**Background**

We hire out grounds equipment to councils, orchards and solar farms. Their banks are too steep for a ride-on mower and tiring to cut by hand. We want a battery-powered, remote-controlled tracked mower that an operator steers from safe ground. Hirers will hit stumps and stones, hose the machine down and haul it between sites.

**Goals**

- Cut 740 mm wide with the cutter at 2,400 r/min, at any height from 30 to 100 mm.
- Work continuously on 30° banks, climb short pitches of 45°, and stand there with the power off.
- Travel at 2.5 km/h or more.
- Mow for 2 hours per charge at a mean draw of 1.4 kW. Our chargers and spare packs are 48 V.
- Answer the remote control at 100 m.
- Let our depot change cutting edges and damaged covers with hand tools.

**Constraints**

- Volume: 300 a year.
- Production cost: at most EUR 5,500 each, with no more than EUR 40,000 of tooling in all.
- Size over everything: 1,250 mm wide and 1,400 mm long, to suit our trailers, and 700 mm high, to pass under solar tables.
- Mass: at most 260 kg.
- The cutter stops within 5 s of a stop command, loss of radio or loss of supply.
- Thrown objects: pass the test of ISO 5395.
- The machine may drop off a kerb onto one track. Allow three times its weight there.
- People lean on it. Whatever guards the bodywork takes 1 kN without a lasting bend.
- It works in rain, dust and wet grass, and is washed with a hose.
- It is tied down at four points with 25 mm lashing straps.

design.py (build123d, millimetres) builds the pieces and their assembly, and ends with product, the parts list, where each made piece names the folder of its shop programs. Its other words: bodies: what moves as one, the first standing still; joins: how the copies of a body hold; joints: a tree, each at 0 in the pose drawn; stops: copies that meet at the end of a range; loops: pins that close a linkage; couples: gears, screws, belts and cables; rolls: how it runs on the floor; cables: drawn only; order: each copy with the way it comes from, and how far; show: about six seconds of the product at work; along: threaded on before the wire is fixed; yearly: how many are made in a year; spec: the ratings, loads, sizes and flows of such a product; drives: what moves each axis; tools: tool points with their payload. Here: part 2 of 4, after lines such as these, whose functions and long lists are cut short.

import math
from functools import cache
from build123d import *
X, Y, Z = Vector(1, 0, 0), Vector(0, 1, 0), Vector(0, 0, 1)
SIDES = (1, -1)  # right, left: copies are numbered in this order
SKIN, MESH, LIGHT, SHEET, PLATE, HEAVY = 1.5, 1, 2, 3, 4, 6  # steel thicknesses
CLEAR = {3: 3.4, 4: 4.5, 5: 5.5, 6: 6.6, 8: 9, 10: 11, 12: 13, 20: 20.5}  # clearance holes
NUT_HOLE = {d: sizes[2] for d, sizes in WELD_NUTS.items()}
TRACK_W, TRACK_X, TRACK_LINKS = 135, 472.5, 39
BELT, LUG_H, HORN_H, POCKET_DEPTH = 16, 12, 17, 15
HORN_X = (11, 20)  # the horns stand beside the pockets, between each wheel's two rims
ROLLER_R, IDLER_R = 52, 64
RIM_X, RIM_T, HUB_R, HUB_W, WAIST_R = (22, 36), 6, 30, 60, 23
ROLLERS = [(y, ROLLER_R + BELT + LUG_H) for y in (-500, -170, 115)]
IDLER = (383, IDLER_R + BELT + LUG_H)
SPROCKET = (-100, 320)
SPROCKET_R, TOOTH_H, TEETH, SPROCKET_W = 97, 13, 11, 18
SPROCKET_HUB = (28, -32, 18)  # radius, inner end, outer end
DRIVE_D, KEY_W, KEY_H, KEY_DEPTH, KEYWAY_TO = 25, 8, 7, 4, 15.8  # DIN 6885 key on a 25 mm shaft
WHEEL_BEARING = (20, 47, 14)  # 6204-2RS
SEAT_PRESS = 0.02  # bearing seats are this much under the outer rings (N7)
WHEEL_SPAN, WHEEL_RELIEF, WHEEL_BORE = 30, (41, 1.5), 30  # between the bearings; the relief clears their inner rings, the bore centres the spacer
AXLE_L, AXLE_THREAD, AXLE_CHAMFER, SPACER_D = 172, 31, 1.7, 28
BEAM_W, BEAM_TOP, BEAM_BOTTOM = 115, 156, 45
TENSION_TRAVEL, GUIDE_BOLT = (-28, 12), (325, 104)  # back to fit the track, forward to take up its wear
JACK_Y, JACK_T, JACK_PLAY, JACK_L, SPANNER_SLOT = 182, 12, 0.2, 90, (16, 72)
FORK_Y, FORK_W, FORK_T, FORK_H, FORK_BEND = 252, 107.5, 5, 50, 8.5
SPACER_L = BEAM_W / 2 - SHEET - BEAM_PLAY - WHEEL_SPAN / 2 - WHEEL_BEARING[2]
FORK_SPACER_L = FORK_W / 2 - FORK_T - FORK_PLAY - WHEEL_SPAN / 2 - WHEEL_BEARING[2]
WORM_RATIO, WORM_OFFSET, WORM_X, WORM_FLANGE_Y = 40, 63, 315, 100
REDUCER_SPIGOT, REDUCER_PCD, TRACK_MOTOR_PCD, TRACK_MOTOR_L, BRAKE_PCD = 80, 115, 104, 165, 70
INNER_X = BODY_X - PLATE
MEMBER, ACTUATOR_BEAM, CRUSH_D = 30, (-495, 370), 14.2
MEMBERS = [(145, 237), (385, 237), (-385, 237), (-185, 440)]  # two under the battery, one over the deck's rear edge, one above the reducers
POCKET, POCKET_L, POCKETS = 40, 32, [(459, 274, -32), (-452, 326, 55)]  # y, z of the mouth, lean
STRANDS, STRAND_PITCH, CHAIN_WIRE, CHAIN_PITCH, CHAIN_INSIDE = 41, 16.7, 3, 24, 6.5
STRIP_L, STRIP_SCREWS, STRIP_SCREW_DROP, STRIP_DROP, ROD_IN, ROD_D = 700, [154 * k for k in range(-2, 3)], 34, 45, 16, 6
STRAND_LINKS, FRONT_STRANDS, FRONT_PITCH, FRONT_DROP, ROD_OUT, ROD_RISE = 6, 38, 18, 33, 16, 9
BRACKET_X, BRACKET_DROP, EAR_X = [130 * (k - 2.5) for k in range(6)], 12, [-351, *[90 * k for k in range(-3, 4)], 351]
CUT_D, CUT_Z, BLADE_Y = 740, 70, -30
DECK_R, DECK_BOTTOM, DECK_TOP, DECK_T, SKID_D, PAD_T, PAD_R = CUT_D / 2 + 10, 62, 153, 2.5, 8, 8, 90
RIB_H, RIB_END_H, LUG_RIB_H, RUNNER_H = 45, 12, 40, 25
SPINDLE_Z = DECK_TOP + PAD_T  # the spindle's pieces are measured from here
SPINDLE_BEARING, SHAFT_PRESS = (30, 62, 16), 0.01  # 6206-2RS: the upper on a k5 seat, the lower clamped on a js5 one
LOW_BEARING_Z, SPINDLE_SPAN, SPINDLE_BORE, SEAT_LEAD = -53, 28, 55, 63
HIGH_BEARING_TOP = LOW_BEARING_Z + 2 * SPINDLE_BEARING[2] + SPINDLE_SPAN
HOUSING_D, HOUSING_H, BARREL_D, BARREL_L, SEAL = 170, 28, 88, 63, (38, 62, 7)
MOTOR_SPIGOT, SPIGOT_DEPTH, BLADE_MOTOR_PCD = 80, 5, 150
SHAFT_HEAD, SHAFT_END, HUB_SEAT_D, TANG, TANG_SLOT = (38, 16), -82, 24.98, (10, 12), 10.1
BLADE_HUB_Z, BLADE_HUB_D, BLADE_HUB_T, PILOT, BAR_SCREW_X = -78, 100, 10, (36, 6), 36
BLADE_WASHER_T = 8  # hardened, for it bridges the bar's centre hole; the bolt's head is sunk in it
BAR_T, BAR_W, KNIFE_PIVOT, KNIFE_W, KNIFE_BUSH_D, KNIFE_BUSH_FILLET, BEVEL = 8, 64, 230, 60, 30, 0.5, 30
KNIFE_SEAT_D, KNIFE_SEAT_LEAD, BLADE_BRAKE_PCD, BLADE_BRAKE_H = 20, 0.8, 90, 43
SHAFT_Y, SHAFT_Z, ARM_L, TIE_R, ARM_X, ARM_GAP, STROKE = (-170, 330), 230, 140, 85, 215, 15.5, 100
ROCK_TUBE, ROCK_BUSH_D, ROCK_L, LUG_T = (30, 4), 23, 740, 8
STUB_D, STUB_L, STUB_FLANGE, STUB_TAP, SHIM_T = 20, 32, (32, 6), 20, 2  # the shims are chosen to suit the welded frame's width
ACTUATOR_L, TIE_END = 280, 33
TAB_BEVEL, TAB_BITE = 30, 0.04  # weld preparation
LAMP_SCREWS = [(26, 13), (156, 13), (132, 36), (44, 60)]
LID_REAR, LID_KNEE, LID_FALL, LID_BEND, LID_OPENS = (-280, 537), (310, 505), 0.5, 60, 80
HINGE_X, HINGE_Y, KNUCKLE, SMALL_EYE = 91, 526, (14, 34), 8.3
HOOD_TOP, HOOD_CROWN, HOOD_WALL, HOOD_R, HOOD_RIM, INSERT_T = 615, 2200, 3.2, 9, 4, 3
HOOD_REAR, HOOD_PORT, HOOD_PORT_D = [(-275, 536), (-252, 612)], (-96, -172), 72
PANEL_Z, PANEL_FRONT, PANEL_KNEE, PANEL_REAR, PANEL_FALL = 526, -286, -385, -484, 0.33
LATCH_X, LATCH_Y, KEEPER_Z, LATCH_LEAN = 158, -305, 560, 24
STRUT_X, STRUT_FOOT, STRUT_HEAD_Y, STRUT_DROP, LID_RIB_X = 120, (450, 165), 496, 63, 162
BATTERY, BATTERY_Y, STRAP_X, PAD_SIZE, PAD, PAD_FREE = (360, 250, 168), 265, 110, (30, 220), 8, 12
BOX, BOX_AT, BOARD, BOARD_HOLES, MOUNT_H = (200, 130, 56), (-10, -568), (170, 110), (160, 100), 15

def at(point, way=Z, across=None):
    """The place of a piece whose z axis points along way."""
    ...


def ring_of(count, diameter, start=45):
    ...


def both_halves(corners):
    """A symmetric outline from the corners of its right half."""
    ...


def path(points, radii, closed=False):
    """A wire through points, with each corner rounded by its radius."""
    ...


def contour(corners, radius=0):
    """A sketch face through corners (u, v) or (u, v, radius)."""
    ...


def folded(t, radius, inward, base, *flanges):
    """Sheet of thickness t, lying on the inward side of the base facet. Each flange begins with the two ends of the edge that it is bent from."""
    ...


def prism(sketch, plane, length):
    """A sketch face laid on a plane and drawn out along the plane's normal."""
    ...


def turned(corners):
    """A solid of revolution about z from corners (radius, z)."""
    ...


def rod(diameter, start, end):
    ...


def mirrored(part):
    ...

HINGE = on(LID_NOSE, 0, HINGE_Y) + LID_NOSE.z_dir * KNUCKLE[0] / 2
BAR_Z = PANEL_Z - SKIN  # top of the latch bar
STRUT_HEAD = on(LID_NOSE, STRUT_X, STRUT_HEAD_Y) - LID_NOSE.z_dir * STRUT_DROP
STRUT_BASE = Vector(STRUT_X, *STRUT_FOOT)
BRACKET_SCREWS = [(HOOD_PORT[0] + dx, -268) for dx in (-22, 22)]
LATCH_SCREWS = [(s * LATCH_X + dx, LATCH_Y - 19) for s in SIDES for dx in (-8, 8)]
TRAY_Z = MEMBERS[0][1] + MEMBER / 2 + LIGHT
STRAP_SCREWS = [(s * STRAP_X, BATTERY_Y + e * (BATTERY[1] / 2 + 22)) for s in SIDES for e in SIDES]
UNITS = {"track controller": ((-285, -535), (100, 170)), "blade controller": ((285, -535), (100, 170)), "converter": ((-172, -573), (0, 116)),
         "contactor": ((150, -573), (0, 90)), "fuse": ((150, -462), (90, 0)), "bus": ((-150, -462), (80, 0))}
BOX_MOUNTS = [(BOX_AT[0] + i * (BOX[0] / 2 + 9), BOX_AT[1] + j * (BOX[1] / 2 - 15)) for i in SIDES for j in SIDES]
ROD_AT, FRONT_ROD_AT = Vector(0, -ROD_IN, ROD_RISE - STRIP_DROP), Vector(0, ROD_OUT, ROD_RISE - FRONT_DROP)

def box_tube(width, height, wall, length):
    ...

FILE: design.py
def make_lashing_loop():
    return box_tube(POCKET, POCKET, SHEET, POCKET_L)


def make_battery_tray():
    half, z = BATTERY[0] / 2 + LIGHT + 4, TRAY_Z - LIGHT
    y0, y1 = STRAP_SCREWS[1][1] - 12, STRAP_SCREWS[0][1] + 12
    with BuildPart() as tray:
        add(folded(LIGHT, LIGHT, Z, [(x, y, z) for x, y in both_halves([(half, y0), (half, y1)])],
                   *[[(s * half, y0, z), (s * half, y1, z), ((s * half, y1, z + 28), 8), ((s * half, y0, z + 28), 8)] for s in SIDES]))
        with BuildSketch(Plane.XY.offset(z)):
            with Locations(*STRAP_SCREWS):
                Circle(NUT_HOLE[6] / 2)
            with Locations((0, BATTERY_Y)), GridLocations(160, 0, 2, 1):
                RectangleRounded(130, 190, 15)
        extrude(amount=LIGHT, mode=Mode.SUBTRACT)
    return tray.part


def make_battery_strap():
    half, top, w = BATTERY[1] / 2 + 1, BATTERY[2] + PAD, 15
    across = lambda *rows: [(-w, *rows[0]), (w, *rows[0]), (w, *rows[1]), (-w, *rows[1])]
    with BuildPart() as strap:
        add(folded(LIGHT, LIGHT, Z, across((-half, top), (half, top)),
                   *[across((s * half, top), (s * half, 0)) for s in SIDES], *[across((s * half, 0), (s * (half + 32), 0)) for s in SIDES]))
        with Locations(*[(0, y - BATTERY_Y, 0) for _, y in STRAP_SCREWS[:2]]):
            Hole(CLEAR[6] / 2, LIGHT + 1)
    return strap.part


def make_battery_pad():  # squeezed a third by the strap
    with BuildPart() as pad:
        with BuildSketch():
            Rectangle(*PAD_SIZE)
        extrude(amount=PAD_FREE)
    return pad.part


SOCKET_Z = HOOD_TOP - 30
RECEIVER_AT = (HOOD_PORT[0], -105)


def make_socket_bracket():
    x, w, rise_y = HOOD_PORT[0], 34, -212
    across = lambda *rows: [(x - w, *rows[0]), (x + w, *rows[0]), (x + w, *rows[1]), (x - w, *rows[1])]
    with BuildPart() as bracket:
        add(folded(LIGHT, LIGHT, -Z, across((rise_y, SOCKET_Z), (-80, SOCKET_Z)), across((rise_y, SOCKET_Z), (rise_y, BAR_Z + LIGHT)), across((rise_y, BAR_Z + LIGHT), (-279, BAR_Z + LIGHT))))
        with Locations((*HOOD_PORT, SOCKET_Z)):
            Hole(28.3 / 2, 3)
        with Locations(*[(*p, BAR_Z) for p in BRACKET_SCREWS]):
            Hole(CLEAR[6] / 2, 3)
        with Locations((*RECEIVER_AT, SOCKET_Z)), GridLocations(52, 0, 2, 1):
            Hole(CLEAR[4] / 2, 3)
    return bracket.part


def eye_lug(reach, width, radius, hole, t, shift=0):
    """A lug that stands on its straight edge, with its eye at the origin and its foot toward -y, shifted along x."""
    with BuildPart() as lug:
        with BuildSketch():
            Circle(radius)
            with Locations((shift, 1.5 - reach)):
                Rectangle(width, 3)
            make_hull()
            Circle(hole / 2, mode=Mode.SUBTRACT)
        extrude(amount=t / 2, both=True)
    return lug.part


ACTUATOR_PIN = (SHAFT_Y[0] - ACTUATOR_L, SHAFT_Z + ARM_L)


def make_actuator_lug():
    return eye_lug(ACTUATOR_PIN[0] - ACTUATOR_BEAM[0] - MEMBER / 2, 22, 13, 10.3, PLATE)


def make_strut_foot():
    return eye_lug(STRUT_FOOT[0] - MEMBERS[1][0] - MEMBER / 2, 22, 11, SMALL_EYE, PLATE, STRUT_FOOT[1] - MEMBERS[1][1])


def make_strut_lug():
    return eye_lug(STRUT_DROP - SKIN - PLATE, 30, 11, SMALL_EYE, PLATE)


# ---------------------------------------------------------------- chain curtains, measured like the end beam


def make_curtain_strip():
    half, low, back = STRIP_L / 2, -STRIP_DROP, -ROD_IN - 13
    ear = lambda x: [(x, -6, low), (x, back, low), ((x, back, low + 17), 6), ((x, -6, low + 17), 6)]  # carries the rod
    with BuildPart() as strip:
        add(folded(LIGHT, LIGHT, -Z, [(x, y, low) for x, y in both_halves([(half - 6, 0), (half - 6, -6), (half, -6), (half, back)])],
                   [(6 - half, 0, low), (half - 6, 0, low), ((half - 6, 0, low + 20), 2), ((6 - half, 0, low + 20), 2)], ear(half), ear(-half)))
        with BuildSketch(Plane.XY.offset(low)):
            with Locations((0, -ROD_IN)), GridLocations(STRAND_PITCH, 0, STRANDS, 1):
                SlotOverall(15, CHAIN_WIRE + 1, rotation=90)
        extrude(amount=-LIGHT, mode=Mode.SUBTRACT)
        with Locations(*[at((x, 0, -STRIP_SCREW_DROP), Y) for x in STRIP_SCREWS]):
            Hole(CLEAR[4] / 2, LIGHT + 1)
        with Locations(at(ROD_AT, X)):
            Hole(ROD_D / 2 + 0.15)
    return strip.part


BRACKET_TOP, BRACKET_OUT = -4, ROD_OUT + 12


def make_curtain_bracket():
    half, low = EAR_X[-1] + LIGHT / 2, -FRONT_DROP
    root = [(-half, 0, low), (half, 0, low)]
    with BuildPart() as bracket:
        add(folded(LIGHT, LIGHT, Z, [*root, (half, BRACKET_OUT, low), (-half, BRACKET_OUT, low)], [*root, ((half, 0, BRACKET_TOP), 2), ((-half, 0, BRACKET_TOP), 2)]))
        with BuildSketch(Plane.XY.offset(low)):
            with Locations((0, ROD_OUT)), GridLocations(FRONT_PITCH, 0, FRONT_STRANDS, 1):
                SlotOverall(15, CHAIN_WIRE + 1, rotation=90)
        extrude(amount=LIGHT, mode=Mode.SUBTRACT)
        with Locations(*[at((x, 0, -BRACKET_DROP), Y) for x in BRACKET_X]):
            Hole(CLEAR[5] / 2, LIGHT + 1)
    return bracket.part


def make_rod_ear():
    low = LIGHT - FRONT_DROP
    with BuildPart() as ear:
        with BuildSketch(Plane.YZ):
            add(contour([(LIGHT, BRACKET_TOP - 1), (LIGHT, low + 3), (LIGHT + 3, low), (BRACKET_OUT - 2, low), (BRACKET_OUT - 2, low + 12, 6)]))
            with Locations(tuple(FRONT_ROD_AT)[1:]):
                Circle(ROD_D / 2 + 0.3, mode=Mode.SUBTRACT)
        extrude(amount=LIGHT / 2, both=True)
    return ear.part


ROD_L = STRIP_L + 24


def make_curtain_rod():
    with BuildPart() as bar:
        Cylinder(ROD_D / 2, ROD_L)
    return bar.part


def chain_strand(links):
    """Long-link chain, hanging from a rod along x through the origin."""
    r, straight = (CHAIN_INSIDE + CHAIN_WIRE) / 2, CHAIN_PITCH - CHAIN_INSIDE
    line = path([Vector(0, y * r, z * (straight / 2 + r)) for y, z in ((1, 1), (-1, 1), (-1, -1), (1, -1))], [r] * 4, closed=True)
    with BuildPart() as link:
        with BuildSketch(Plane.XY):
            with Locations((0, r)):
                Circle(CHAIN_WIRE / 2)
        sweep(path=line)
    with BuildPart() as strand:
        for k in range(links):
            add(link.part.moved(Location((0, 0, ROD_D / 2 - CHAIN_PITCH / 2 - k * (CHAIN_PITCH + 0.3)), (0, 0, 90 * k))))
    return strand.part


# ---------------------------------------------------------------- running gear; wheels turn about their own z

TRACK_WHEELS = [(ROLLERS[0], ROLLER_R), (IDLER, IDLER_R), (SPROCKET, SPROCKET_R)]


def track_line(grow):
    """The line that runs grow outside the three wheels, as a sketch in y and z; it starts on top of the sprocket."""
    normals = []
    for (a, ra), (b, rb) in zip(TRACK_WHEELS, [*TRACK_WHEELS[1:], TRACK_WHEELS[0]]):
        run = Vector(b) - Vector(a)
        normals.append(run.normalized().rotate(Axis.Z, -math.degrees(math.acos((ra - rb) / run.length))))
    spot = lambda k, way: Vector(TRACK_WHEELS[k][0]) + way.normalized() * (TRACK_WHEELS[k][1] + grow)
    arc = lambda k, a, b: Edge.make_three_point_arc(spot(k, a), spot(k, a + b), spot(k, b))
    line = lambda k: Edge.make_line(spot(k, normals[k]), spot((k + 1) % 3, normals[k]))
    return Wire([arc(2, Y, normals[2]), line(2), arc(0, normals[2], normals[0]), line(0), arc(1, normals[0], normals[1]), line(1), arc(2, normals[1], Y)])


def make_track():
    """Rubber track with steel cords and drive bars, 135 x 60 x 39."""
    band = lambda inner, outer, width: prism(Face(track_line(outer), [track_line(inner)]), Plane.YZ.offset(-width / 2), width)
    pitch_line, half = track_line(BELT / 2), TRACK_W / 2
    with BuildPart() as lug:
        with BuildSketch(Plane.XY.offset(1)):
            add(contour([(11, -1), (25, -1), (46, -22), (half + 3, -22), (half + 3, 2), (50, 2), (37, 13), (37, 26), (11, 26)]))
        extrude(amount=BELT / 2 + LUG_H, taper=7)
    with BuildPart() as horn:
        with BuildSketch(Plane.YZ.offset(HORN_X[0])):
            add(contour([(-13, 0), (13, 0), (11, -BELT / 2), (5, -BELT / 2 - HORN_H, 3), (-5, -BELT / 2 - HORN_H, 3), (-11, -BELT / 2)]))
        extrude(amount=HORN_X[1] - HORN_X[0])
    pocket = Solid.make_box(SPROCKET_W + 4, 38, POCKET_DEPTH + 4, Plane((-SPROCKET_W / 2 - 2, -19, -BELT / 2 - 4)))
    panel = Solid.make_box(15, 32, 6, Plane((-7.5, -16, BELT / 2 + 2)))

    def stations(phase):
        spots = [(pitch_line @ ((k + phase) / TRACK_LINKS), pitch_line % ((k + phase) / TRACK_LINKS)) for k in range(TRACK_LINKS)]
        return [at((0, p.X, p.Y), (0, t.Y, -t.X), X) for p, t in spots]

    between, pockets = stations(0.5), stations(0)
    with BuildPart() as track:
        add([band(0, BELT, TRACK_W), band(BELT / 2, BELT + 4, 21)])
        add([shape.moved(place) for place in between for part in (lug.part, horn.part) for shape in (part, part.mirror(Plane.YZ))])
        add(band(-30, BELT + LUG_H, TRACK_W), mode=Mode.INTERSECT)
        add([shape.moved(place) for place in pockets for shape in (pocket, panel)], mode=Mode.SUBTRACT)
    return track.part


@cache
def make_right_track_beam():
    half, rear, (front, axle_z) = BEAM_W / 2, ROLLERS[0][0], IDLER
    top = (rear + 85, front + TENSION_TRAVEL[0] - 35)  # it ends just clear of the idler, drawn back
    side = [(top[1] + 8, BEAM_TOP - 9), (front + 8, BEAM_TOP - 12, 30), (front + 44, axle_z + 15, 25), (front + 40, BEAM_BOTTOM + 12, 25), (front - 20, BEAM_BOTTOM, 60),
            (rear - 38, BEAM_BOTTOM, 28), (rear - 38, ROLLERS[0][1] + 32, 28), (top[0] - 8, BEAM_TOP - 9)]
    flange = lambda x: [(x, top[0], BEAM_TOP), (x, top[1], BEAM_TOP), (x, top[1], BEAM_TOP - 9), *[((x, *c[:2]), c[2] if len(c) > 2 else 0) for c in side], (x, top[0], BEAM_TOP - 9)]
    with BuildPart() as beam:
        add(folded(SHEET, SHEET, -Z, [(x, y, BEAM_TOP) for x, y in both_halves([(half, top[0]), (half, top[1])])], flange(half), flange(-half)))
        with BuildSketch(Plane.YZ):
            with Locations(*ROLLERS):
                Circle(CLEAR[20] / 2)
            for (y, z), d in ((IDLER, 20), (GUIDE_BOLT, 12)):
                with Locations((y + sum(TENSION_TRAVEL) / 2, z)):
                    SlotCenterToCenter(TENSION_TRAVEL[1] - TENSION_TRAVEL[0], CLEAR[d])
        extrude(amount=half, both=True, mode=Mode.SUBTRACT)
        with BuildSketch(Plane.YZ):
            with Locations((JACK_Y - SPANNER_SLOT[0] / 2, axle_z)):  # a spanner reaches the jack screw's head from the side
                RectangleRounded(*SPANNER_SLOT, 5)
        extrude(amount=half, mode=Mode.SUBTRACT)
    return beam.part


def make_left_track_beam():
    return mirrored(make_right_track_beam())


RIM_TAPER, WHEEL_SEAT = 4, WHEEL_SPAN / 2 + WHEEL_BEARING[2]


def wheel_blank(radius, stock=0):
    """A spool, whose two rims run on the plain bands of the track; the casting has stock on the faces that are turned."""
    inner, outer = RIM_X
    lean = lambda r: inner + (r - radius) * math.tan(math.radians(RIM_TAPER))
    half = [(0, outer + stock), (radius + stock, outer + stock), (radius + stock, lean(radius + stock)), (HUB_R, lean(HUB_R), 3), (HUB_R, WHEEL_SPAN / 2 - 3, 8)]
    return turned([*half, (WAIST_R, 0, 10), *[(c[0], -c[1], *c[2:]) for c in half[::-1]]])


def wheel_hollow(radius):
    """From one face to the middle, as (radius, z): the cup in the rim, a 6204 seat with its lead-in, the shoulder, the bore."""
    seat, shoulder, (relief_d, relief) = (WHEEL_BEARING[1] - SEAT_PRESS) / 2, WHEEL_SPAN / 2, WHEEL_RELIEF
    return [(radius - RIM_T, RIM_X[1]), (radius - RIM_T - 2, HUB_W / 2), (seat + 1, HUB_W / 2), (seat, WHEEL_SEAT), (seat, shoulder), (relief_d / 2, shoulder), (relief_d / 2, shoulder - relief), (WHEEL_BORE / 2, shoulder - relief)]


TREAD_CHAMFER = 1.5


def wheel(radius):
    hollow = wheel_hollow(radius)
    with BuildPart() as part:
        add(wheel_blank(radius))
        chamfer([e for e in part.edges().filter_by(GeomType.CIRCLE) if abs(e.radius - radius) < 1e-6 and abs(e.arc_center.Z) > HUB_W / 2], TREAD_CHAMFER)
        add(turned([(0, RIM_X[1]), *hollow, *[(r, -z) for r, z in hollow[::-1]], (0, -RIM_X[1])]), mode=Mode.SUBTRACT)
    return part.part


def make_road_wheel():
    return wheel(ROLLER_R)


def make_idler():
    return wheel(IDLER_R)


def make_axle():  # M20 at both ends
    with BuildPart() as axle:
        Cylinder(WHEEL_BEARING[0] / 2, AXLE_L)
        chamfer(axle.edges().filter_by(GeomType.CIRCLE), AXLE_CHAMFER)
    return axle.part


def sleeve(outside, bore, length):
    with BuildPart() as part:
        with BuildSketch():
            Circle(outside / 2)
            Circle(bore / 2, mode=Mode.SUBTRACT)
        extrude(amount=length)
    return part.part


SPACER_BORE, SPINDLE_SPACER = 20.3, (38, 30.3)


def make_bearing_spacer():
    return sleeve(SPACER_D, SPACER_BORE, WHEEL_SPAN)


def make_wheel_spacer():
    return sleeve(SPACER_D, SPACER_BORE, SPACER_L)


def make_fork_spacer():
    return sleeve(SPACER_D, SPACER_BORE, FORK_SPACER_L)


FORK_LINE = [Vector(x, y, IDLER[1]) for x, y in both_halves([((FORK_W - FORK_T) / 2, IDLER[0] + 24), ((FORK_W - FORK_T) / 2, FORK_Y + FORK_T / 2)])]


def make_tension_fork():
    with BuildPart() as fork:
        with BuildSketch(Plane(origin=FORK_LINE[0], x_dir=X, z_dir=-Y)):
            Rectangle(FORK_T, FORK_H)
        sweep(path=path(FORK_LINE, [FORK_BEND] * 4))
        with BuildSketch(Plane.YZ):
            with Locations(IDLER):
                Circle(CLEAR[20] / 2)
            with Locations(GUIDE_BOLT):
                Circle(NUT_HOLE[12] / 2)
        extrude(amount=FORK_W, both=True, mode=Mode.SUBTRACT)
        with Locations(at((0, FORK_Y, IDLER[1]), Y)):
            Hole(CLEAR[12] / 2, FORK_T + 1)
    return fork.part


def make_fork_block():  # the jack screw's nut, which stiffens the fork's back
    with BuildPart() as block:
        with BuildSketch():
            RectangleRounded(FORK_W - FORK_T - 2 * FORK_BEND, FORK_H - 6, 3)
            Circle(6, mode=Mode.SUBTRACT)  # M12
        extrude(amount=JACK_T)
    return block.part


def make_beam_web():  # keeps the channel square at the rear outrigger
    half, top = BEAM_W / 2 - SHEET, BEAM_TOP - SHEET
    with BuildPart() as web:
        with BuildSketch(Plane.XZ):
            add(contour(both_halves([(half, top - 62), (half, top - 5), (half - 5, top)])))
        extrude(amount=SHEET / 2, both=True)
    return web.part


def make_jack_plate():
    with BuildPart() as plate:
        with BuildSketch():
            RectangleRounded(BEAM_W - 2 * SHEET, 56, 2)
            Circle(6.25, mode=Mode.SUBTRACT)
        extrude(amount=JACK_T)
    return plate.part


def sprocket_blank(stock=0):
    """The casting, parted in the middle of its teeth."""
    hub_r, inner, outer = SPROCKET_HUB
    with BuildSketch() as teeth:
        Circle(SPROCKET_R)
        with PolarLocations(0, TEETH):
            add(contour([(SPROCKET_R - 6, -16), (SPROCKET_R + TOOTH_H, -7, 4), (SPROCKET_R + TOOTH_H, 7, 4), (SPROCKET_R - 6, 16)]))
    with BuildPart() as blank:
        extrude(teeth.sketch, SPROCKET_W / 2, both=True, taper=2)
        for s in SIDES:  # a dished web
            add(turned([(hub_r - 5, s * 12), (hub_r - 5, s * 5), (SPROCKET_R - 16, s * 5, 4), (SPROCKET_R - 12, s * 12)]), mode=Mode.SUBTRACT)
        add(turned([(0, inner - stock), (hub_r - 1, inner - stock), (hub_r, -5, 4), (hub_r + 6, -5), (hub_r + 6, 5), (hub_r, 5, 4), (hub_r - 0.5, outer + stock), (0, outer + stock)]))
        for x, y in ring_of(5, 114, 0):
            add(turned([(0, -6), (17.3, -6), (17, 0), (17.3, 6), (0, 6)]).moved(Pos(x, y)), mode=Mode.SUBTRACT)
    return blank.part


def keyed_bore(low, high):
    """A 25 H7 bore with its DIN 6885 keyway toward +x, and lead-ins."""
    r = DRIVE_D / 2
    return [turned([(0, low), (r + 0.8, low), (r, low + 0.8), (r, high - 0.8), (r + 0.8, high), (0, high)]), Solid.make_box(KEYWAY_TO, KEY_W, high - low, Plane((0, -KEY_W / 2, low)))]


def make_sprocket():
    with BuildPart() as sprocket:
        add(sprocket_blank())
        add(keyed_bore(*SPROCKET_HUB[1:]), mode=Mode.SUBTRACT)
    return sprocket.part


def make_end_washer():
    return sleeve(40, CLEAR[8], HEAVY)


def key_seat(length):
    """The room of a DIN 6885 A key that lies along z, about z = 0, in the +x side of a 25 mm shaft."""
    with BuildPart() as key:
        with BuildSketch(Plane.YZ.offset(DRIVE_D / 2 - KEY_DEPTH)):
            SlotOverall(length, KEY_W, rotation=90)
        extrude(amount=KEY_H)
    return key.part


SPROCKET_KEY, BLADE_KEY = 36, 22

# The track drives are bought. The reducer's z is the sprocket's axis, from the track's middle outward; x is up.
FLANGE_Z, WORM_Z = INNER_X - TRACK_X, WORM_X - TRACK_X


def reducer_housing(hand):
    """hand: the way, along y, that the motor's flange lies."""
    worm = lambda d, a, b: rod(d, (WORM_OFFSET, hand * a, WORM_Z), (WORM_OFFSET, hand * b, WORM_Z))
    with BuildPart() as housing:
        add(turned([(0, WORM_Z - 48), (40, WORM_Z - 48), (46, WORM_Z - 36), (68, WORM_Z - 32, 8), (68, WORM_Z + 32, 8), (50, WORM_Z + 38), (50, FLANGE_Z - 18), (69, FLANGE_Z - 18), (69, FLANGE_Z),
                    (REDUCER_SPIGOT / 2, FLANGE_Z), (REDUCER_SPIGOT / 2, FLANGE_Z + 6), (37, FLANGE_Z + 9), (35, SPROCKET_HUB[1] - 6), (0, SPROCKET_HUB[1] - 6)]))
        add([worm(72, -72, WORM_FLANGE_Y), worm(120, WORM_FLANGE_Y - 12, WORM_FLANGE_Y)])
        for y in range(-60, 61, 15):  # cooling ribs
            add(Solid.make_box(16, 4, 56, Plane((WORM_OFFSET + 26, y - 2, WORM_Z - 28))))
        add([rod(30.1, (0, 0, WORM_Z - 40), (0, 0, 0)), rod(112, (0, 0, WORM_Z - 15), (0, 0, WORM_Z + 15)), worm(25.1, -62, WORM_FLANGE_Y), worm(44, -40, 40), worm(70, WORM_FLANGE_Y - 4, WORM_FLANGE_Y)], mode=Mode.SUBTRACT)
        with Locations(*[(x, y, FLANGE_Z) for x, y in ring_of(4, REDUCER_PCD)]):
            Hole(5, 18)
        for u, v in ring_of(4, TRACK_MOTOR_PCD):
            add(rod(6, (WORM_OFFSET + u, hand * (WORM_FLANGE_Y - 12), WORM_Z + v), (WORM_OFFSET + u, hand * WORM_FLANGE_Y, WORM_Z + v)), mode=Mode.SUBTRACT)
    return housing.part


def make_worm_wheel():
    end = SPROCKET_HUB[2] - 2
    with BuildPart() as wheel_and_shaft:
        add(turned([(0, WORM_Z - 39.9), (15, WORM_Z - 39.9), (15, WORM_Z - 14.9), (28, WORM_Z - 14.9), (28, WORM_Z - 12), (46.5, WORM_Z - 12), (46.5, WORM_Z + 12), (28, WORM_Z + 12), (28, WORM_Z + 14.9), (15, WORM_Z + 14.9),
                    (15, SPROCKET_HUB[1]), (DRIVE_D / 2, SPROCKET_HUB[1]), (DRIVE_D / 2, end - 1), (DRIVE_D / 2 - 1, end), (4, end), (4, end - 22), (0, end - 22)]))
        add(key_seat(SPROCKET_KEY).moved(Pos(0, 0, -8)), mode=Mode.SUBTRACT)
    return wheel_and_shaft.part


def flatted(diameter, flat, low, high):
    """A round with one flat, toward +x."""
    return rod(diameter, (0, 0, low), (0, 0, high)).split(Plane.YZ.offset(flat), Keep.BOTTOM)


# The worm, the motor and the brake lie along z, from the motor's flange toward its tail.
def make_worm():
    with BuildPart() as worm:
        add(turned([(0, -WORM_FLANGE_Y - 61.9), (12.5, -WORM_FLANGE_Y - 61.9), (12.5, -WORM_FLANGE_Y - 39.9), (16, -WORM_FLANGE_Y - 39.9), (16, 39.9 - WORM_FLANGE_Y), (12.5, 39.9 - WORM_FLANGE_Y), (12.5, -5), (0, -5)]))
        add(flatted(14, 5.5, -34, -5), mode=Mode.SUBTRACT)
    return worm.part


def motor_case(radius, length, flange_r, flange_t, spigot_r, bore_r, shaft_r):
    with BuildPart() as case:
        add(turned([(shaft_r, -3), (spigot_r - 0.5, -3), (spigot_r, -2.5), (spigot_r, 0), (flange_r, 0), (flange_r, flange_t), (radius - 5, flange_t), (radius - 5, length - 4), (radius - 9, length),
                    (shaft_r, length), (shaft_r, length - 22), (bore_r, length - 22), (bore_r, 22), (shaft_r, 22)]))
        for k in range(20):
            if k % 5 not in (2, 3):  # cooling fins, left out over the screws
                add(Solid.make_box(8, 3, length - flange_t - 14, Plane((radius - 7, -1.5, flange_t + 4))).rotate(Axis.Z, 18 * k))
    return case.part


def make_track_motor_stator():
    with BuildPart() as stator:
        add(motor_case(51, TRACK_MOTOR_L, 60, 10, 35, 27, 8.55))
        with Locations(*ring_of(4, TRACK_MOTOR_PCD)):
            Hole(CLEAR[6] / 2, 10)
        with Locations(*[(x, y, TRACK_MOTOR_L) for x, y in ring_of(3, BRAKE_PCD, 0)]):
            Hole(2, 12)
    return stator.part


def make_track_motor_rotor():
    with BuildPart() as rotor:
        add(turned([(0, -4), (8.5, -4), (8.5, 22.1), (14, 22.1), (14, 32), (26.4, 32), (26.4, TRACK_MOTOR_L - 32), (14, TRACK_MOTOR_L - 32), (14, TRACK_MOTOR_L - 22.1), (8.5, TRACK_MOTOR_L - 22.1), (8.5, TRACK_MOTOR_L), (0, TRACK_MOTOR_L)]))
        add([flatted(14, 5.5, -32, -4), flatted(12, 4.5, TRACK_MOTOR_L, TRACK_MOTOR_L + 18)])
    return rotor.part


def make_track_brake():
    with BuildPart() as brake:
        add(turned([(10, 0), (42, 0), (42, 34), (40, 36), (10, 36), (10, 13.1), (30, 13.1), (30, 4.9), (10, 4.9)]))
        with Locations(*ring_of(3, BRAKE_PCD, 0)):
            Hole(CLEAR[4] / 2)
    return brake.part


def make_brake_disc():
    with BuildPart() as disc:
        add(rod(58, (0, 0, 5), (0, 0, 13)))
        add(flatted(12, 4.5, 0, 20), mode=Mode.SUBTRACT)
    return disc.part


# ---------------------------------------------------------------- deck and cutter, about the blade's axis


def make_deck_top():
    with BuildPart() as top:
        with BuildSketch(Plane.XY.offset(DECK_TOP)):
            Circle(DECK_R + SHEET / 2)
            Circle(PAD_R - 6, mode=Mode.SUBTRACT)
        extrude(amount=-DECK_T)
    return top.part


SKID_R, SKID_Z = DECK_R + SHEET / 2, DECK_BOTTOM + SKID_D / 2


def make_deck_skirt():
    """One half. The deck mulches: it is closed all round to 8 mm below the knives, and the clippings fall out underneath."""
    low = DECK_BOTTOM + SKID_D - TAB_BITE
    with BuildPart() as skirt:
        with BuildSketch(Plane.XZ):
            add(contour([(DECK_R, low), (DECK_R + SHEET, low), (DECK_R + SHEET, DECK_TOP - DECK_T), (DECK_R, DECK_TOP - DECK_T)]))
        revolve(axis=Axis.Z, revolution_arc=180)
    return skirt.part


def make_skid_ring():
    """The skirt's round edge, on which the deck slides over a hump."""
    with BuildPart() as ring:
        with BuildSketch(Plane.XZ), Locations((SKID_R, SKID_Z)):
            Circle(SKID_D / 2)
        revolve(axis=Axis.Z)
    return ring.part


def make_spindle_pad():
    with BuildPart() as pad:
        with BuildSketch():
            RectangleRounded(2 * PAD_R, 2 * PAD_R, 50)
            Circle(BARREL_D / 2 + 0.2, mode=Mode.SUBTRACT)
            with Locations(*ring_of(4, BLADE_MOTOR_PCD)):
                Circle(4, mode=Mode.SUBTRACT)  # M8
        extrude(amount=-PAD_T)
    return pad.part


def rib(corners):
    """A rib that stands on z = 0, from the corners of its right half."""
    with BuildPart() as part:
        with BuildSketch(Plane.XZ):
            add(contour(both_halves(corners)))
        extrude(amount=SHEET / 2, both=True)
    return part.part


def half_chord(offset, radius=DECK_R + SHEET / 2):
    """How far a rib runs, each way, that passes the blade's axis at this offset."""
    return math.floor(math.sqrt(radius**2 - (abs(offset) + SHEET / 2) ** 2))


RIB_Y, LUG_Y = PAD_R + SHEET / 2, [y - ARM_L for y in SHAFT_Y]


def make_deck_rib():
    end = half_chord(RIB_Y)
    return rib([(end, 0), (end, RIB_END_H, 3), (PAD_R + 10, RIB_H, 50)])


def make_lug_rib():
    end = half_chord(LUG_Y[0] - BLADE_Y)
    return rib([(end, 0), (end, RIB_END_H, 3), (ARM_X + 15, LUG_RIB_H, 10), (ARM_X - 15, LUG_RIB_H, 10), (ARM_X - 95, LUG_RIB_H / 2, 50)])


def make_deck_runner():  # under the top, from lug to lug
    end = half_chord(ARM_X, DECK_R)
    return rib([(end, 0), (end, RUNNER_H, 3)])


def make_deck_lug():  # it straddles its rib
    height = SHAFT_Z - DECK_TOP
    with BuildPart() as lug:
        add(eye_lug(height, 60, 18, 16, LUG_T))
        with BuildSketch(), Locations((0, -height)):
            SlotOverall(2 * (LUG_RIB_H + SHEET), SHEET + 0.3, rotation=90)
        extrude(amount=LUG_T, both=True, mode=Mode.SUBTRACT)
    return lug.part


SEAT_R = (SPINDLE_BEARING[1] - SEAT_PRESS) / 2
# The bore from each end to the shoulder between the two 6206 seats, as (radius, z); the seal shares the lower seat
UPPER_BORE = [(MOTOR_SPIGOT / 2 + 0.5, HOUSING_H), (MOTOR_SPIGOT / 2, HOUSING_H - 0.5), (MOTOR_SPIGOT / 2, HOUSING_H - SPIGOT_DEPTH), (SEAT_LEAD / 2, HOUSING_H - SPIGOT_DEPTH), (SEAT_LEAD / 2, HIGH_BEARING_TOP + 2),
              (SEAT_R, HIGH_BEARING_TOP), (SEAT_R, HIGH_BEARING_TOP - SPINDLE_BEARING[2]), (SPINDLE_BORE / 2, HIGH_BEARING_TOP - SPINDLE_BEARING[2])]

LOWER_BORE = [(SEAT_R + 1, -BARREL_L), (SEAT_R, 1 - BARREL_L), (SEAT_R, LOW_BEARING_Z + SPINDLE_BEARING[2]), (SPINDLE_BORE / 2, LOW_BEARING_Z + SPINDLE_BEARING[2])]


def make_spindle_housing():
    with BuildPart() as housing:
        add(turned([(BARREL_D / 2 - 1, -BARREL_L), (BARREL_D / 2, 1 - BARREL_L), (BARREL_D / 2, 0), (HOUSING_D / 2, 0), (HOUSING_D / 2, HOUSING_H), *UPPER_BORE, *LOWER_BORE[::-1]]))
        with Locations(*ring_of(4, BLADE_MOTOR_PCD)):
            Hole(CLEAR[8] / 2)
    return housing.part


BLADE_KEY_Z, SHAFT_TOP, SHAFT_TAP = (LOW_BEARING_Z + SHAFT_END) / 2 - 1, HIGH_BEARING_TOP + SHAFT_HEAD[1], 30
PRESS_FROM = HIGH_BEARING_TOP - SPINDLE_BEARING[2] - 1


def make_spindle_shaft():
    r, tight, seat, end = SPINDLE_BEARING[0] / 2, (SPINDLE_BEARING[0] + SHAFT_PRESS) / 2, LOW_BEARING_Z + 1, HUB_SEAT_D / 2
    with BuildPart() as shaft:
        add(turned([(0, SHAFT_TOP), (SHAFT_HEAD[0] / 2, SHAFT_TOP), (SHAFT_HEAD[0] / 2, HIGH_BEARING_TOP), (tight, HIGH_BEARING_TOP), (tight, PRESS_FROM), (r, PRESS_FROM), (r, seat + 1), (r - 1, seat),
                    (end, seat), (end, SHAFT_END + 1), (end - 1, SHAFT_END), (6, SHAFT_END), (6, SHAFT_END + SHAFT_TAP), (5.1, SHAFT_END + SHAFT_TAP), (5.1, SHAFT_END + SHAFT_TAP + 6), (0, SHAFT_END + SHAFT_TAP + 8)]))
        add(key_seat(BLADE_KEY).moved(Pos(0, 0, BLADE_KEY_Z)), mode=Mode.SUBTRACT)
        with Locations((0, 0, SHAFT_TOP)):
            Box(SHAFT_HEAD[0] + 2, TANG_SLOT, 2 * TANG[1], mode=Mode.SUBTRACT)
    return shaft.part


def make_spindle_spacer():
    return sleeve(*SPINDLE_SPACER, SPINDLE_SPAN)


CUP_BOSS_D = 40
CUP = (46, 7)  # inner radius and height of the rim that keeps grass off the seal


def make_blade_hub():
    top, r, low = BLADE_HUB_Z + BLADE_HUB_T, BLADE_HUB_D / 2, BLADE_HUB_Z - PILOT[1]
    with BuildPart() as hub:
        add(turned([(0, low), (PILOT[0] / 2 - 0.5, low), (PILOT[0] / 2, low + 0.5), (PILOT[0] / 2, BLADE_HUB_Z), (r, BLADE_HUB_Z), (r, top + CUP[1]), (CUP[0], top + CUP[1]), (CUP[0], top),
                    (CUP_BOSS_D / 2, top), (CUP_BOSS_D / 2, top + CUP[1]), (SEAL[0] / 2, top + CUP[1]), (SEAL[0] / 2, LOW_BEARING_Z - 1), (SEAL[0] / 2 - 0.5, LOW_BEARING_Z), (0, LOW_BEARING_Z)]))
        add(keyed_bore(low, LOW_BEARING_Z), mode=Mode.SUBTRACT)
        with Locations(*[(0, s * BAR_SCREW_X, top) for s in SIDES]):
            Hole(5, BLADE_HUB_T)  # M10
    return hub.part


BAR_TOP = SPINDLE_Z + BLADE_HUB_Z


def make_blade_bar():
    with BuildPart() as bar:
        with BuildSketch() as outline:
            SlotCenterToCenter(2 * KNIFE_PIVOT, BAR_W)
            Circle(BLADE_HUB_D / 2 + 3)
            fillet([v for v in outline.vertices() if abs(v.X) < KNIFE_PIVOT / 2 and abs(abs(v.Y) - BAR_W / 2) < 1e-6], 40)
            for points, d in (([(0, 0)], PILOT[0] + 0.3), ([(0, s * BAR_SCREW_X) for s in SIDES], CLEAR[10]), ([(s * KNIFE_PIVOT, 0) for s in SIDES], KNIFE_SEAT_D)):
                with Locations(*points):
                    Circle(d / 2, mode=Mode.SUBTRACT)
        extrude(amount=-BAR_T)
        chamfer([e for e in bar.edges().group_by(Axis.Z)[0].filter_by(GeomType.CIRCLE) if abs(2 * e.radius - KNIFE_SEAT_D) < 1e-6], KNIFE_SEAT_LEAD)
    return bar.part


def make_blade_washer():
    bore = CLEAR[12] / 2
    with BuildPart() as washer:
        add(turned([(SUNK_HEAD / 2, 0), (24, 0), (24, BLADE_WASHER_T), (bore, BLADE_WASHER_T), (bore, SUNK_HEAD / 2 - bore)]))
    return washer.part


KNIFE_L = math.sqrt(CUT_D**2 / 4 - (KNIFE_W / 2 + 14) ** 2) - KNIFE_PIVOT
KNIFE_EDGE = [(45, -KNIFE_W / 2), (KNIFE_L, -KNIFE_W / 2)]  # the blade turns clockwise from above, which tightens its bolt


def knife_blank():
    half, wing = KNIFE_W / 2, Vector(0, 26, 0).rotate(Axis.X, 25)
    a, b = Vector(62, half - 10, 0), Vector(KNIFE_L, half - 10, 0)
    with BuildPart() as blank:
        add(folded(PLATE, 2.5 * PLATE, Z, [((-half, half, 0), half - 1), ((30, half, 0), 20), (50, half - 10, 0), b, (KNIFE_L, -half, 0), ((-half, -half, 0), half - 1)], [a, b, (b + wing, 4), (a + wing, 4)]))
        Hole(KNIFE_BUSH_D / 2 + KNIFE_BUSH_FILLET)
    return blank.part


def make_knife():
    half, back = KNIFE_W / 2, (PLATE + 1) / math.tan(math.radians(BEVEL))
    with BuildPart() as knife:
        add(knife_blank())
        with BuildSketch(Plane.YZ.offset(KNIFE_EDGE[0][0])):
            add(contour([(-half, 0), (-half, PLATE + 1), (back - half, PLATE + 1)]))
        extrude(amount=KNIFE_L, mode=Mode.SUBTRACT)
    return knife.part


KNIFE_BUSH_L, KNIFE_BUSH_HEAD, KNIFE_BUSH_BORE = BAR_TOP - BAR_T - CUT_Z, (40, 3), 12.5
KNIFE_SPIGOT = (KNIFE_SEAT_D - 0.04, BAR_T - 0.5)


def make_knife_bush():
    """Its spigot, let into the bar, takes the knife's pull of 6 kN; the bolt only clamps, and its head is sunk out of the stones' way."""
    (head_d, head_t), (spigot_d, spigot_l), bore = KNIFE_BUSH_HEAD, KNIFE_SPIGOT, KNIFE_BUSH_BORE / 2
    top = KNIFE_BUSH_L + spigot_l
    with BuildPart() as bush:
        with BuildSketch(Plane.XZ):
            add(contour([(SUNK_HEAD / 2, -head_t), (head_d / 2, -head_t), (head_d / 2, 0), (KNIFE_BUSH_D / 2, 0, KNIFE_BUSH_FILLET), (KNIFE_BUSH_D / 2, KNIFE_BUSH_L), (spigot_d / 2, KNIFE_BUSH_L, KNIFE_BUSH_FILLET),
                         (spigot_d / 2, top - 0.5), (spigot_d / 2 - 0.5, top), (bore, top), (bore, SUNK_HEAD / 2 - bore - head_t)]))
        revolve(axis=Axis.Z)
    return bush.part


BLADE_MOTOR_L, TERMINAL_BOX, TERMINAL_X, TERMINAL_Z = 175, (62, 44, 44), (78, 95, 112), 145


def make_blade_motor_stator():
    with BuildPart() as stator:
        add(motor_case(70, BLADE_MOTOR_L, HOUSING_D / 2, 12, MOTOR_SPIGOT / 2, 38, 12.55))
        add(block(TERMINAL_BOX, TERMINAL_Z - TERMINAL_BOX[2] / 2, TERMINAL_X[1] - 4, radius=3))
        with Locations(*ring_of(4, BLADE_MOTOR_PCD)):
            Hole(CLEAR[8] / 2, 12)
        with Locations(*[(x, y, BLADE_MOTOR_L) for x, y in ring_of(3, BLADE_BRAKE_PCD, 0)]):
            Hole(2.5, 15)
    return stator.part


def make_blade_motor_rotor():
    low = SHAFT_TOP - HOUSING_H
    with BuildPart() as rotor:
        add(turned([(0, low + 1), (12.5, low + 1), (12.5, 22.1), (18, 22.1), (18, 32), (37.3, 32), (37.3, BLADE_MOTOR_L - 32), (18, BLADE_MOTOR_L - 32), (18, BLADE_MOTOR_L - 22.1), (12.5, BLADE_MOTOR_L - 22.1), (12.5, BLADE_MOTOR_L), (0, BLADE_MOTOR_L)]))
        add([rod(25, (0, 0, low - TANG[1] + 1), (0, 0, low + 1)) & Solid.make_box(40, TANG[0], 60, Plane((-20, -TANG[0] / 2, -40))), flatted(20, 8, BLADE_MOTOR_L, BLADE_MOTOR_L + 20)])
    return rotor.part


def make_blade_brake():
    with BuildPart() as brake:
        add(turned([(14, 0), (51, 0), (51, BLADE_BRAKE_H - 2), (49, BLADE_BRAKE_H), (0, BLADE_BRAKE_H), (0, 24), (14, 24), (14, 16.1), (39, 16.1), (39, 5.9), (14, 5.9)]))
        with Locations(*ring_of(3, BLADE_BRAKE_PCD, 0)):
            Hole(CLEAR[5] / 2)
    return brake.part


def make_blade_brake_disc():
    with BuildPart() as disc:
        add(rod(76, (0, 0, 6), (0, 0, 16)))
        add(flatted(20, 8, 0, 20), mode=Mode.SUBTRACT)
    return disc.part


# ---------------------------------------------------------------- deck lift


def make_lift_shaft():
    """A stub, screwed to the side plate at z = 0, on which one end of a rockshaft turns."""
    (flange_d, flange_t), r = STUB_FLANGE, STUB_D / 2
    with BuildPart() as stub:
        with BuildSketch(Plane.XZ):
            add(contour([(5, 0), (flange_d / 2, 0), (flange_d / 2, -flange_t), (r, -flange_t), (r, 1 - STUB_L), (r - 1, -STUB_L), (0, -STUB_L),
                         (0, -STUB_TAP - 6.5), (4.25, -STUB_TAP - 5), (4.25, -STUB_TAP), (5, -STUB_TAP)]))  # M10
        revolve(axis=Axis.Z)
    return stub.part


ROCK_SEAT = 24


def make_rock_tube():
    with BuildPart() as tube:
        Cylinder(ROCK_TUBE[0] / 2, ROCK_L)
        Hole(ROCK_TUBE[0] / 2 - ROCK_TUBE[1])
        with Locations(*[(0, 0, s * ROCK_L / 2) for s in SIDES]):
            Hole(ROCK_BUSH_D / 2, ROCK_SEAT)
    return tube.part


def make_lift_arm():
    with BuildPart() as arm:
        with BuildSketch(Plane.YZ):
            add(contour([(24, -24, 24), (14, ARM_L + 14, 13), (-14, ARM_L + 14, 13), (-21, 22, 14), (-ARM_L - 17, 17, 16), (-ARM_L - 17, -17, 16)]))
            for points, d in (([(0, 0)], ROCK_TUBE[0] + 0.3), ([(-ARM_L, 0)], 12.3), ([(0, TIE_R), (0, ARM_L)], 10.3)):
                with Locations(*points):
                    Circle(d / 2, mode=Mode.SUBTRACT)
        extrude(amount=PLATE / 2, both=True)
    return arm.part


TIE_L, TIE_TUBE, TIE_TAP = SHAFT_Y[1] - SHAFT_Y[0] - 2 * TIE_END, (14, 3), 24


def make_tie_rod():
    with BuildPart() as tie:
        Cylinder(TIE_TUBE[0] / 2, TIE_L)
        Hole(TIE_TUBE[0] / 2 - TIE_TUBE[1])
        with Locations(*[(0, 0, s * TIE_L / 2) for s in SIDES]):
            Hole(4.25, TIE_TAP + 5)
            Hole(5, TIE_TAP)  # M10
    return tie.part


def eye(radius, bore, width, z=0):
    """An eye on the z axis whose pin lies along x."""
    return rod(2 * radius, (-width / 2, 0, z), (width / 2, 0, z)), rod(bore, (-width, 0, z), (width, 0, z))


def make_rod_end():
    head, bore = eye(14, 10.05, 11)
    with BuildPart() as end:
        add([head, eye(8, 10, 14)[0], rod(10, (0, 0, 10), (0, 0, 48))])
        add(bore, mode=Mode.SUBTRACT)
    return end.part


def make_actuator_case():
    head, bore = eye(10, 10.1, 14)
    with BuildPart() as case:
        with BuildSketch(Plane.XY.offset(18)):
            with Locations((0, -20)):
                SlotCenterToCenter(40, 42, rotation=90)
        extrude(amount=32)
        add([head, Solid.make_box(14, 20, 20, Plane((-7, -10, 0))), rod(36, (0, 0, 50), (0, 0, 205)), rod(38, (0, -40, 50), (0, -40, 145))])
        add([bore, rod(26, (0, 0, 75), (0, 0, 95 + STROKE)), rod(20.1, (0, 0, 190), (0, 0, 206))], mode=Mode.SUBTRACT)
    return case.part


def make_actuator_rod():
    head, bore = eye(10, 10.1, 14, ACTUATOR_L)
    nut = 75 + STROKE / 2
    with BuildPart() as ram:
        add([rod(25.9, (0, 0, nut), (0, 0, nut + 20)), rod(20, (0, 0, nut), (0, 0, ACTUATOR_L - 22)), head, Solid.make_box(14, 14, 24, Plane((-7, -7, ACTUATOR_L - 24)))])
        add(bore, mode=Mode.SUBTRACT)
    return ram.part


STRUT_L = (STRUT_HEAD - STRUT_BASE).length
STRUT_STROKE = (HINGE + (STRUT_HEAD - HINGE).rotate(Axis.X, -LID_OPENS) - STRUT_BASE).length - STRUT_L


def make_strut_cylinder():
    head, bore = eye(8, 8.1, 10, STRUT_L)
    low = STRUT_L - 26 - STRUT_STROKE - 22
    with BuildPart() as cylinder:
        add([head, rod(9, (0, 0, STRUT_L - 20), (0, 0, STRUT_L - 5)), rod(18, (0, 0, low), (0, 0, STRUT_L - 18))])
        add([bore, rod(15, (0, 0, low + 12), (0, 0, STRUT_L - 22)), rod(8.05, (0, 0, low), (0, 0, low + 12))], mode=Mode.SUBTRACT)
    return cylinder.part


def make_strut_rod():
    head, bore = eye(8, 8.1, 10)
    with BuildPart() as ram:
        add([head, rod(8, (0, 0, 5), (0, 0, STRUT_L - 26)), rod(14.9, (0, 0, STRUT_L - 36), (0, 0, STRUT_L - 26))])
        add(bore, mode=Mode.SUBTRACT)
    return ram.part


# ---------------------------------------------------------------- electrics and fittings


def block(size, low, x=0, y=0, radius=0):
    with BuildPart() as part:
        with BuildSketch(Plane.XY.offset(low)), Locations((x, y)):
            RectangleRounded(*size[:2], radius) if radius else Rectangle(*size[:2])
        extrude(amount=size[2])
    return part.part


def post(diameter, low, high, x=0, y=0):
    return rod(diameter, (x, y, low), (x, y, high))


BATTERY_POSTS = [(-60, -100, 18), (60, -100, 18), (-18, -100, 10), (18, -100, 10)]  # x, y, diameter: minus and plus to draw, minus and plus to charge


def make_battery():
    with BuildPart() as battery:
        add(block(BATTERY, 0, radius=8))
        add([post(d, BATTERY[2], BATTERY[2] + 12, x, y) for x, y, d in BATTERY_POSTS])
        add([block((110, 14, 12), BATTERY[2], 0, y, 5) for y in (-30, 60)])  # grips
    return battery.part


UNIT_FLANGE, POST_H = 5, 10
UNIT_BODIES = {"track controller": (116, 150, 44), "blade controller": (116, 150, 44), "converter": (80, 100, 39), "contactor": (54, 56, 58), "fuse": (72, 32, 24), "bus": (62, 28, 18)}
UNIT_POSTS = {"track controller": [(x, 58, 12) for x in (-44, -22, 0, 22, 44)], "converter": [(x, 30, 12) for x in (-26, 0, 26)],
              "blade controller": [*[(x, 58, 16) for x in (-44, -22, 0, 22, 44)], (-33, 35, 10), (33, 35, 10)],  # plus, minus, three phases; Hall lines, command
              "contactor": [(-14, 8, 14), (14, 8, 14), (0, -16, 7)], "fuse": [(-24, 0, 14), (24, 0, 14)], "bus": [(x, 0, 12) for x in (-20, 0, 20)]}  # x, y, diameter


def floor_unit(name, flange, fins=False):
    (_, (dx, dy)), body = UNITS[name], UNIT_BODIES[name]
    with BuildPart() as unit:
        add([block((*flange, UNIT_FLANGE), 0, radius=5), block(body, 0, radius=4)])
        add([post(d, body[2], body[2] + POST_H, x, y) for x, y, d in UNIT_POSTS[name]])
        if fins:
            add([block((3, body[1] - 56, 12), body[2], x, -24) for x in range(-48, 49, 12)])
        with Locations(*{(i * dx / 2, j * dy / 2) for i in SIDES for j in SIDES}):
            Hole(CLEAR[5] / 2, UNIT_FLANGE)
    return unit.part


def make_track_controller():
    return floor_unit("track controller", (120, 188), fins=True)


def make_blade_controller():
    return floor_unit("blade controller", (120, 188), fins=True)


def make_converter():
    return floor_unit("converter", (80, 130))


def make_contactor():
    return floor_unit("contactor", (54, 104))


def make_fuse():
    return floor_unit("fuse", (106, 34))


def make_minus_bus():
    return floor_unit("bus", (96, 30))


BOX_WALL, BOX_BOSS = 3, 11
BOX_CORNERS = [(i * (BOX[0] / 2 - 7), j * (BOX[1] / 2 - 7)) for i in SIDES for j in SIDES]
BOARD_SCREWS = [(i * BOARD_HOLES[0] / 2, j * BOARD_HOLES[1] / 2) for i in (-1, 0, 1) for j in SIDES]
INLET_X, INLET_Z, INLET_D, BOARD_T = [-72, -36, 0, 36, 72], 34, 24, 1.6
# Five looms, each with one plug on the logic board and one sealed socket in the box's wall; no two have the same number of ways
LOOMS = {"left": ("left lamp", "left brake", "track controller", "left actuator"), "supply": ("supply",), "panel": ("sounder", "beacon", "stop", "key"),
         "middle": ("contactor", "blade brake", "lid switch", "receiver"), "right": ("right lamp", "right brake", "blade controller", "right actuator")}
PLUGS = {name: (x, 31) for name, x in zip(LOOMS, (-66, -36, 0, 36, 67))}


def make_control_box():
    with BuildPart() as box:
        add([block(BOX, 0, radius=7), block((BOX[0] + 36, BOX[1] - 12, BOX_WALL), 0, radius=7)])
        add(block((BOX[0] - 2 * BOX_WALL, BOX[1] - 2 * BOX_WALL, BOX[2]), BOX_WALL, radius=4), mode=Mode.SUBTRACT)
        add([*[post(12, 0, BOX[2], *p) for p in BOX_CORNERS], *[post(6, 0, BOX_BOSS, *p) for p in BOARD_SCREWS]])
        add([*[post(4, BOX[2] - 12, BOX[2], *p) for p in BOX_CORNERS], *[post(3, BOX_BOSS - 7, BOX_BOSS, *p) for p in BOARD_SCREWS]], mode=Mode.SUBTRACT)
        with Locations(*[(x - BOX_AT[0], y - BOX_AT[1]) for x, y in BOX_MOUNTS]):
            Hole(CLEAR[5] / 2, BOX_WALL)
        with Locations(*[at((x, BOX[1] / 2, INLET_Z), Y) for x in INLET_X]):
            Hole(INLET_D / 2 + 0.25, BOX_WALL + 1)
    return box.part


def make_control_box_lid():
    with BuildPart() as lid:
        add(block((*BOX[:2], BOX_WALL), 0, radius=7))
        with Locations(*BOX_CORNERS):
            Hole(CLEAR[4] / 2)
    return lid.part


def make_logic_board():
    with BuildPart() as board:
        with BuildSketch():
            Rectangle(*BOARD)
            with Locations(*BOARD_SCREWS):
                Circle(1.6, mode=Mode.SUBTRACT)
        extrude(amount=BOARD_T)
    return board.part


INLET_BACK, INLET_NOSE, LOOM_PLUG_L = -12, (3, 13), 44


def make_loom_socket():
    with BuildPart() as socket:
        add([post(INLET_D, INLET_BACK, INLET_NOSE[1]), post(30, 0, INLET_NOSE[0])])
    return socket.part


def make_loom_plug():  # moulded onto its leads
    start, floor = INLET_NOSE
    with BuildPart() as plug:
        add(turned([(INLET_D / 2, start + 1), (15, start + 1), (15, 20), (11.5, 22), (11.5, 36), (10, LOOM_PLUG_L), (0, LOOM_PLUG_L), (0, floor), (INLET_D / 2, floor)]))
    return plug.part


def make_box_mount():
    with BuildPart() as mount:
        add(turned([(0, -8), (2.5, -8), (2.5, 0), (7.5, 0), (7.5, MOUNT_H), (2.5, MOUNT_H), (2.5, MOUNT_H - 7), (0, MOUNT_H - 7)]))
    return mount.part


def make_receiver():
    with BuildPart() as receiver:
        add([block((62, 26, 3), 0, radius=4), block((40, 28, 12), 0, radius=2), rod(4, (0, 10, 7), (0, 70, 7))])
        with GridLocations(52, 0, 2, 1):
            Hole(CLEAR[4] / 2)
    return receiver.part


def make_stop_guard():  # a horseshoe, open to the rear
    with BuildPart() as guard:
        add([post(64, 0, 34), block((64, 22, 34), 0, 0, -11)])
        add([post(58, 2, 34), block((58, 40, 32), 2, 0, -20), block((70, 20, 32), 2, 0, -32), post(22.4, 0, 2)], mode=Mode.SUBTRACT)
    return guard.part


def make_stop_button():
    with BuildPart() as button:
        add(turned([(0, -14), (11, -14), (11, 2), (15, 2), (15, 9), (10, 11), (10, 17), (19, 18), (19, 25, 3), (0, 28)]))
    return button.part


def make_contact_block():  # screws onto a 22 mm operator from behind
    with BuildPart() as contacts:
        add(block((30, 38, 42), -42, radius=3))
        add(post(22, -16, 0), mode=Mode.SUBTRACT)
    return contacts.part


def make_key_switch():
    with BuildPart() as switch:
        add([post(22, -14, 0), block((32, 32, 9), 0, radius=4), post(22, 9, 15), block((6, 22, 12), 15, radius=2)])
    return switch.part


def make_sounder():
    with BuildPart() as sounder:
        add(turned([(0, -14), (11, -14), (11, 0), (22, 0), (22, 16, 6), (0, 17)]))
    return sounder.part


def make_beacon():
    with BuildPart() as beacon:
        add(turned([(0, -14), (10, -14), (10, 0), (42, 0), (42, 7), (38.9, 7), (38.9, 9.5), (34, 10), (33, 54, 22), (0, 56)]))
    return beacon.part


def make_beacon_cage():
    wire = contour([(40.8, 7), (40.8, 62, 26), (11, 62), (11, 60.4), (39.2, 60.4, 24.4), (39.2, 7)])
    with BuildPart() as cage:
        add([turned([(r - 1.1, z - 1.1), (r + 1.1, z - 1.1), (r + 1.1, z + 1.1), (r - 1.1, z + 1.1)]) for r, z in ((40, 8.1), (40, 32), (36.5, 48.6), (25, 59.1), (11.5, 61.2))])
        add([prism(wire, Plane.XZ.offset(-0.8), 1.6).rotate(Axis.Z, 45 * k + 22.5) for k in range(8)])
    return cage.part


def make_breaker():
    with BuildPart() as breaker:
        add([block((56, 78, 9), 0, radius=6), block((38, 48, 62), -62), block((34, 44, 5), 9, radius=2), block((30, 8, 8), 14, 0, -6, 2)])
        add([post(4, 0, 8, 0, s * 33) for s in SIDES], mode=Mode.SUBTRACT)
    return breaker.part


def make_breaker_lid():  # it flips open on the breaker
    with BuildPart() as lid:
        add(block((54, 76, 19), 9, radius=6))
        fillet(lid.edges().group_by(Axis.Z)[-1], 4)
        add(block((50, 72, 16), 9, radius=4), mode=Mode.SUBTRACT)
        add([rod(7, (-20, 37, 13), (20, 37, 13)), block((18, 5, 6), 10, 0, -39)])
    return lid.part


def make_charge_socket():
    with BuildPart() as socket:
        add(turned([(0, -34), (10, -34), (10, -14), (14, -14), (14, 0), (24, 0), (24, 6), (29, 6), (29, 20, 3), (0, 20)]))
        add(block((44, 8, 5), 20, radius=3))
    return socket.part


def make_lid_switch():
    with BuildPart() as switch:
        add(post(12, -38, 8))
    return switch.part


LAMP_MIDDLE = (LAMP_SCREWS[0][0] + LAMP_SCREWS[1][0]) / 2
LAMP_FACE = (66, 24, -32)


def make_headlamp():
    with BuildPart() as lamp:
        add([block((2 * (LAMP_SCREWS[1][0] - LAMP_MIDDLE) + 12, 12, 3), -3, 0, -LAMP_SCREWS[0][1], 5), block((LAMP_FACE[0] + 4, LAMP_FACE[1] + 6, 24), -24, 0, LAMP_FACE[2] + 1, 6)])
        add(block((*LAMP_FACE[:2], 6), -6, 0, LAMP_FACE[2], 4), mode=Mode.SUBTRACT)
        with Locations(*[(u - LAMP_MIDDLE, -v) for u, v in LAMP_SCREWS[:2]]):
            Hole(CLEAR[4] / 2)
    return lamp.part


def make_headlamp_lens():
    with BuildPart() as lens:
        add(block((*LAMP_FACE[:2], 2), -6, 0, LAMP_FACE[2], 4))
        add([Solid.make_cone(8, 5, 3.5, Plane(origin=(x, LAMP_FACE[2], -4))) for x in (-24, -8, 8, 24)])
    return lens.part


LATCH_PIVOT = Vector(0, LATCH_Y, PANEL_Z + 13)
LATCH = Plane(origin=LATCH_PIVOT, x_dir=X, z_dir=Z.rotate(Axis.X, -LATCH_LEAN))


def make_latch_base():
    with BuildPart() as base:
        add(block((34, 38, 2), -13, 0, -7, 3))
        for s in SIDES:
            add([block((2, 18, 13), -13, s * 15.5), rod(18, (s * 14.5, 0, 0), (s * 16.5, 0, 0))])
        add(rod(5, (-20, 0, 0), (20, 0, 0)))
        with Locations(*[(x - LATCH_X, y - LATCH_Y, -13) for x, y in LATCH_SCREWS[:2]]):
            Hole(CLEAR[5] / 2, 2)
    return base.part


def make_latch_strap():
    with BuildPart() as strap:
        with BuildSketch(Plane.XZ):
            add(contour(both_halves([(14, 0), (13, 18), (8, 50)])))
        extrude(amount=5.5, both=True)
        add([rod(19, (-14.3, 0, 0), (14.3, 0, 0)), post(9, 45, 84), Solid.make_sphere(11, Plane.XY.offset(65))])
        add(turned([(0, -25), (3.5, -25, 2), (7, 0, 30), (3.5, 25, 2), (0, 25)]).moved(at((0, 0, 85), X)))
        add(rod(5.1, (-20, 0, 0), (20, 0, 0)), mode=Mode.SUBTRACT)
    return strap.part
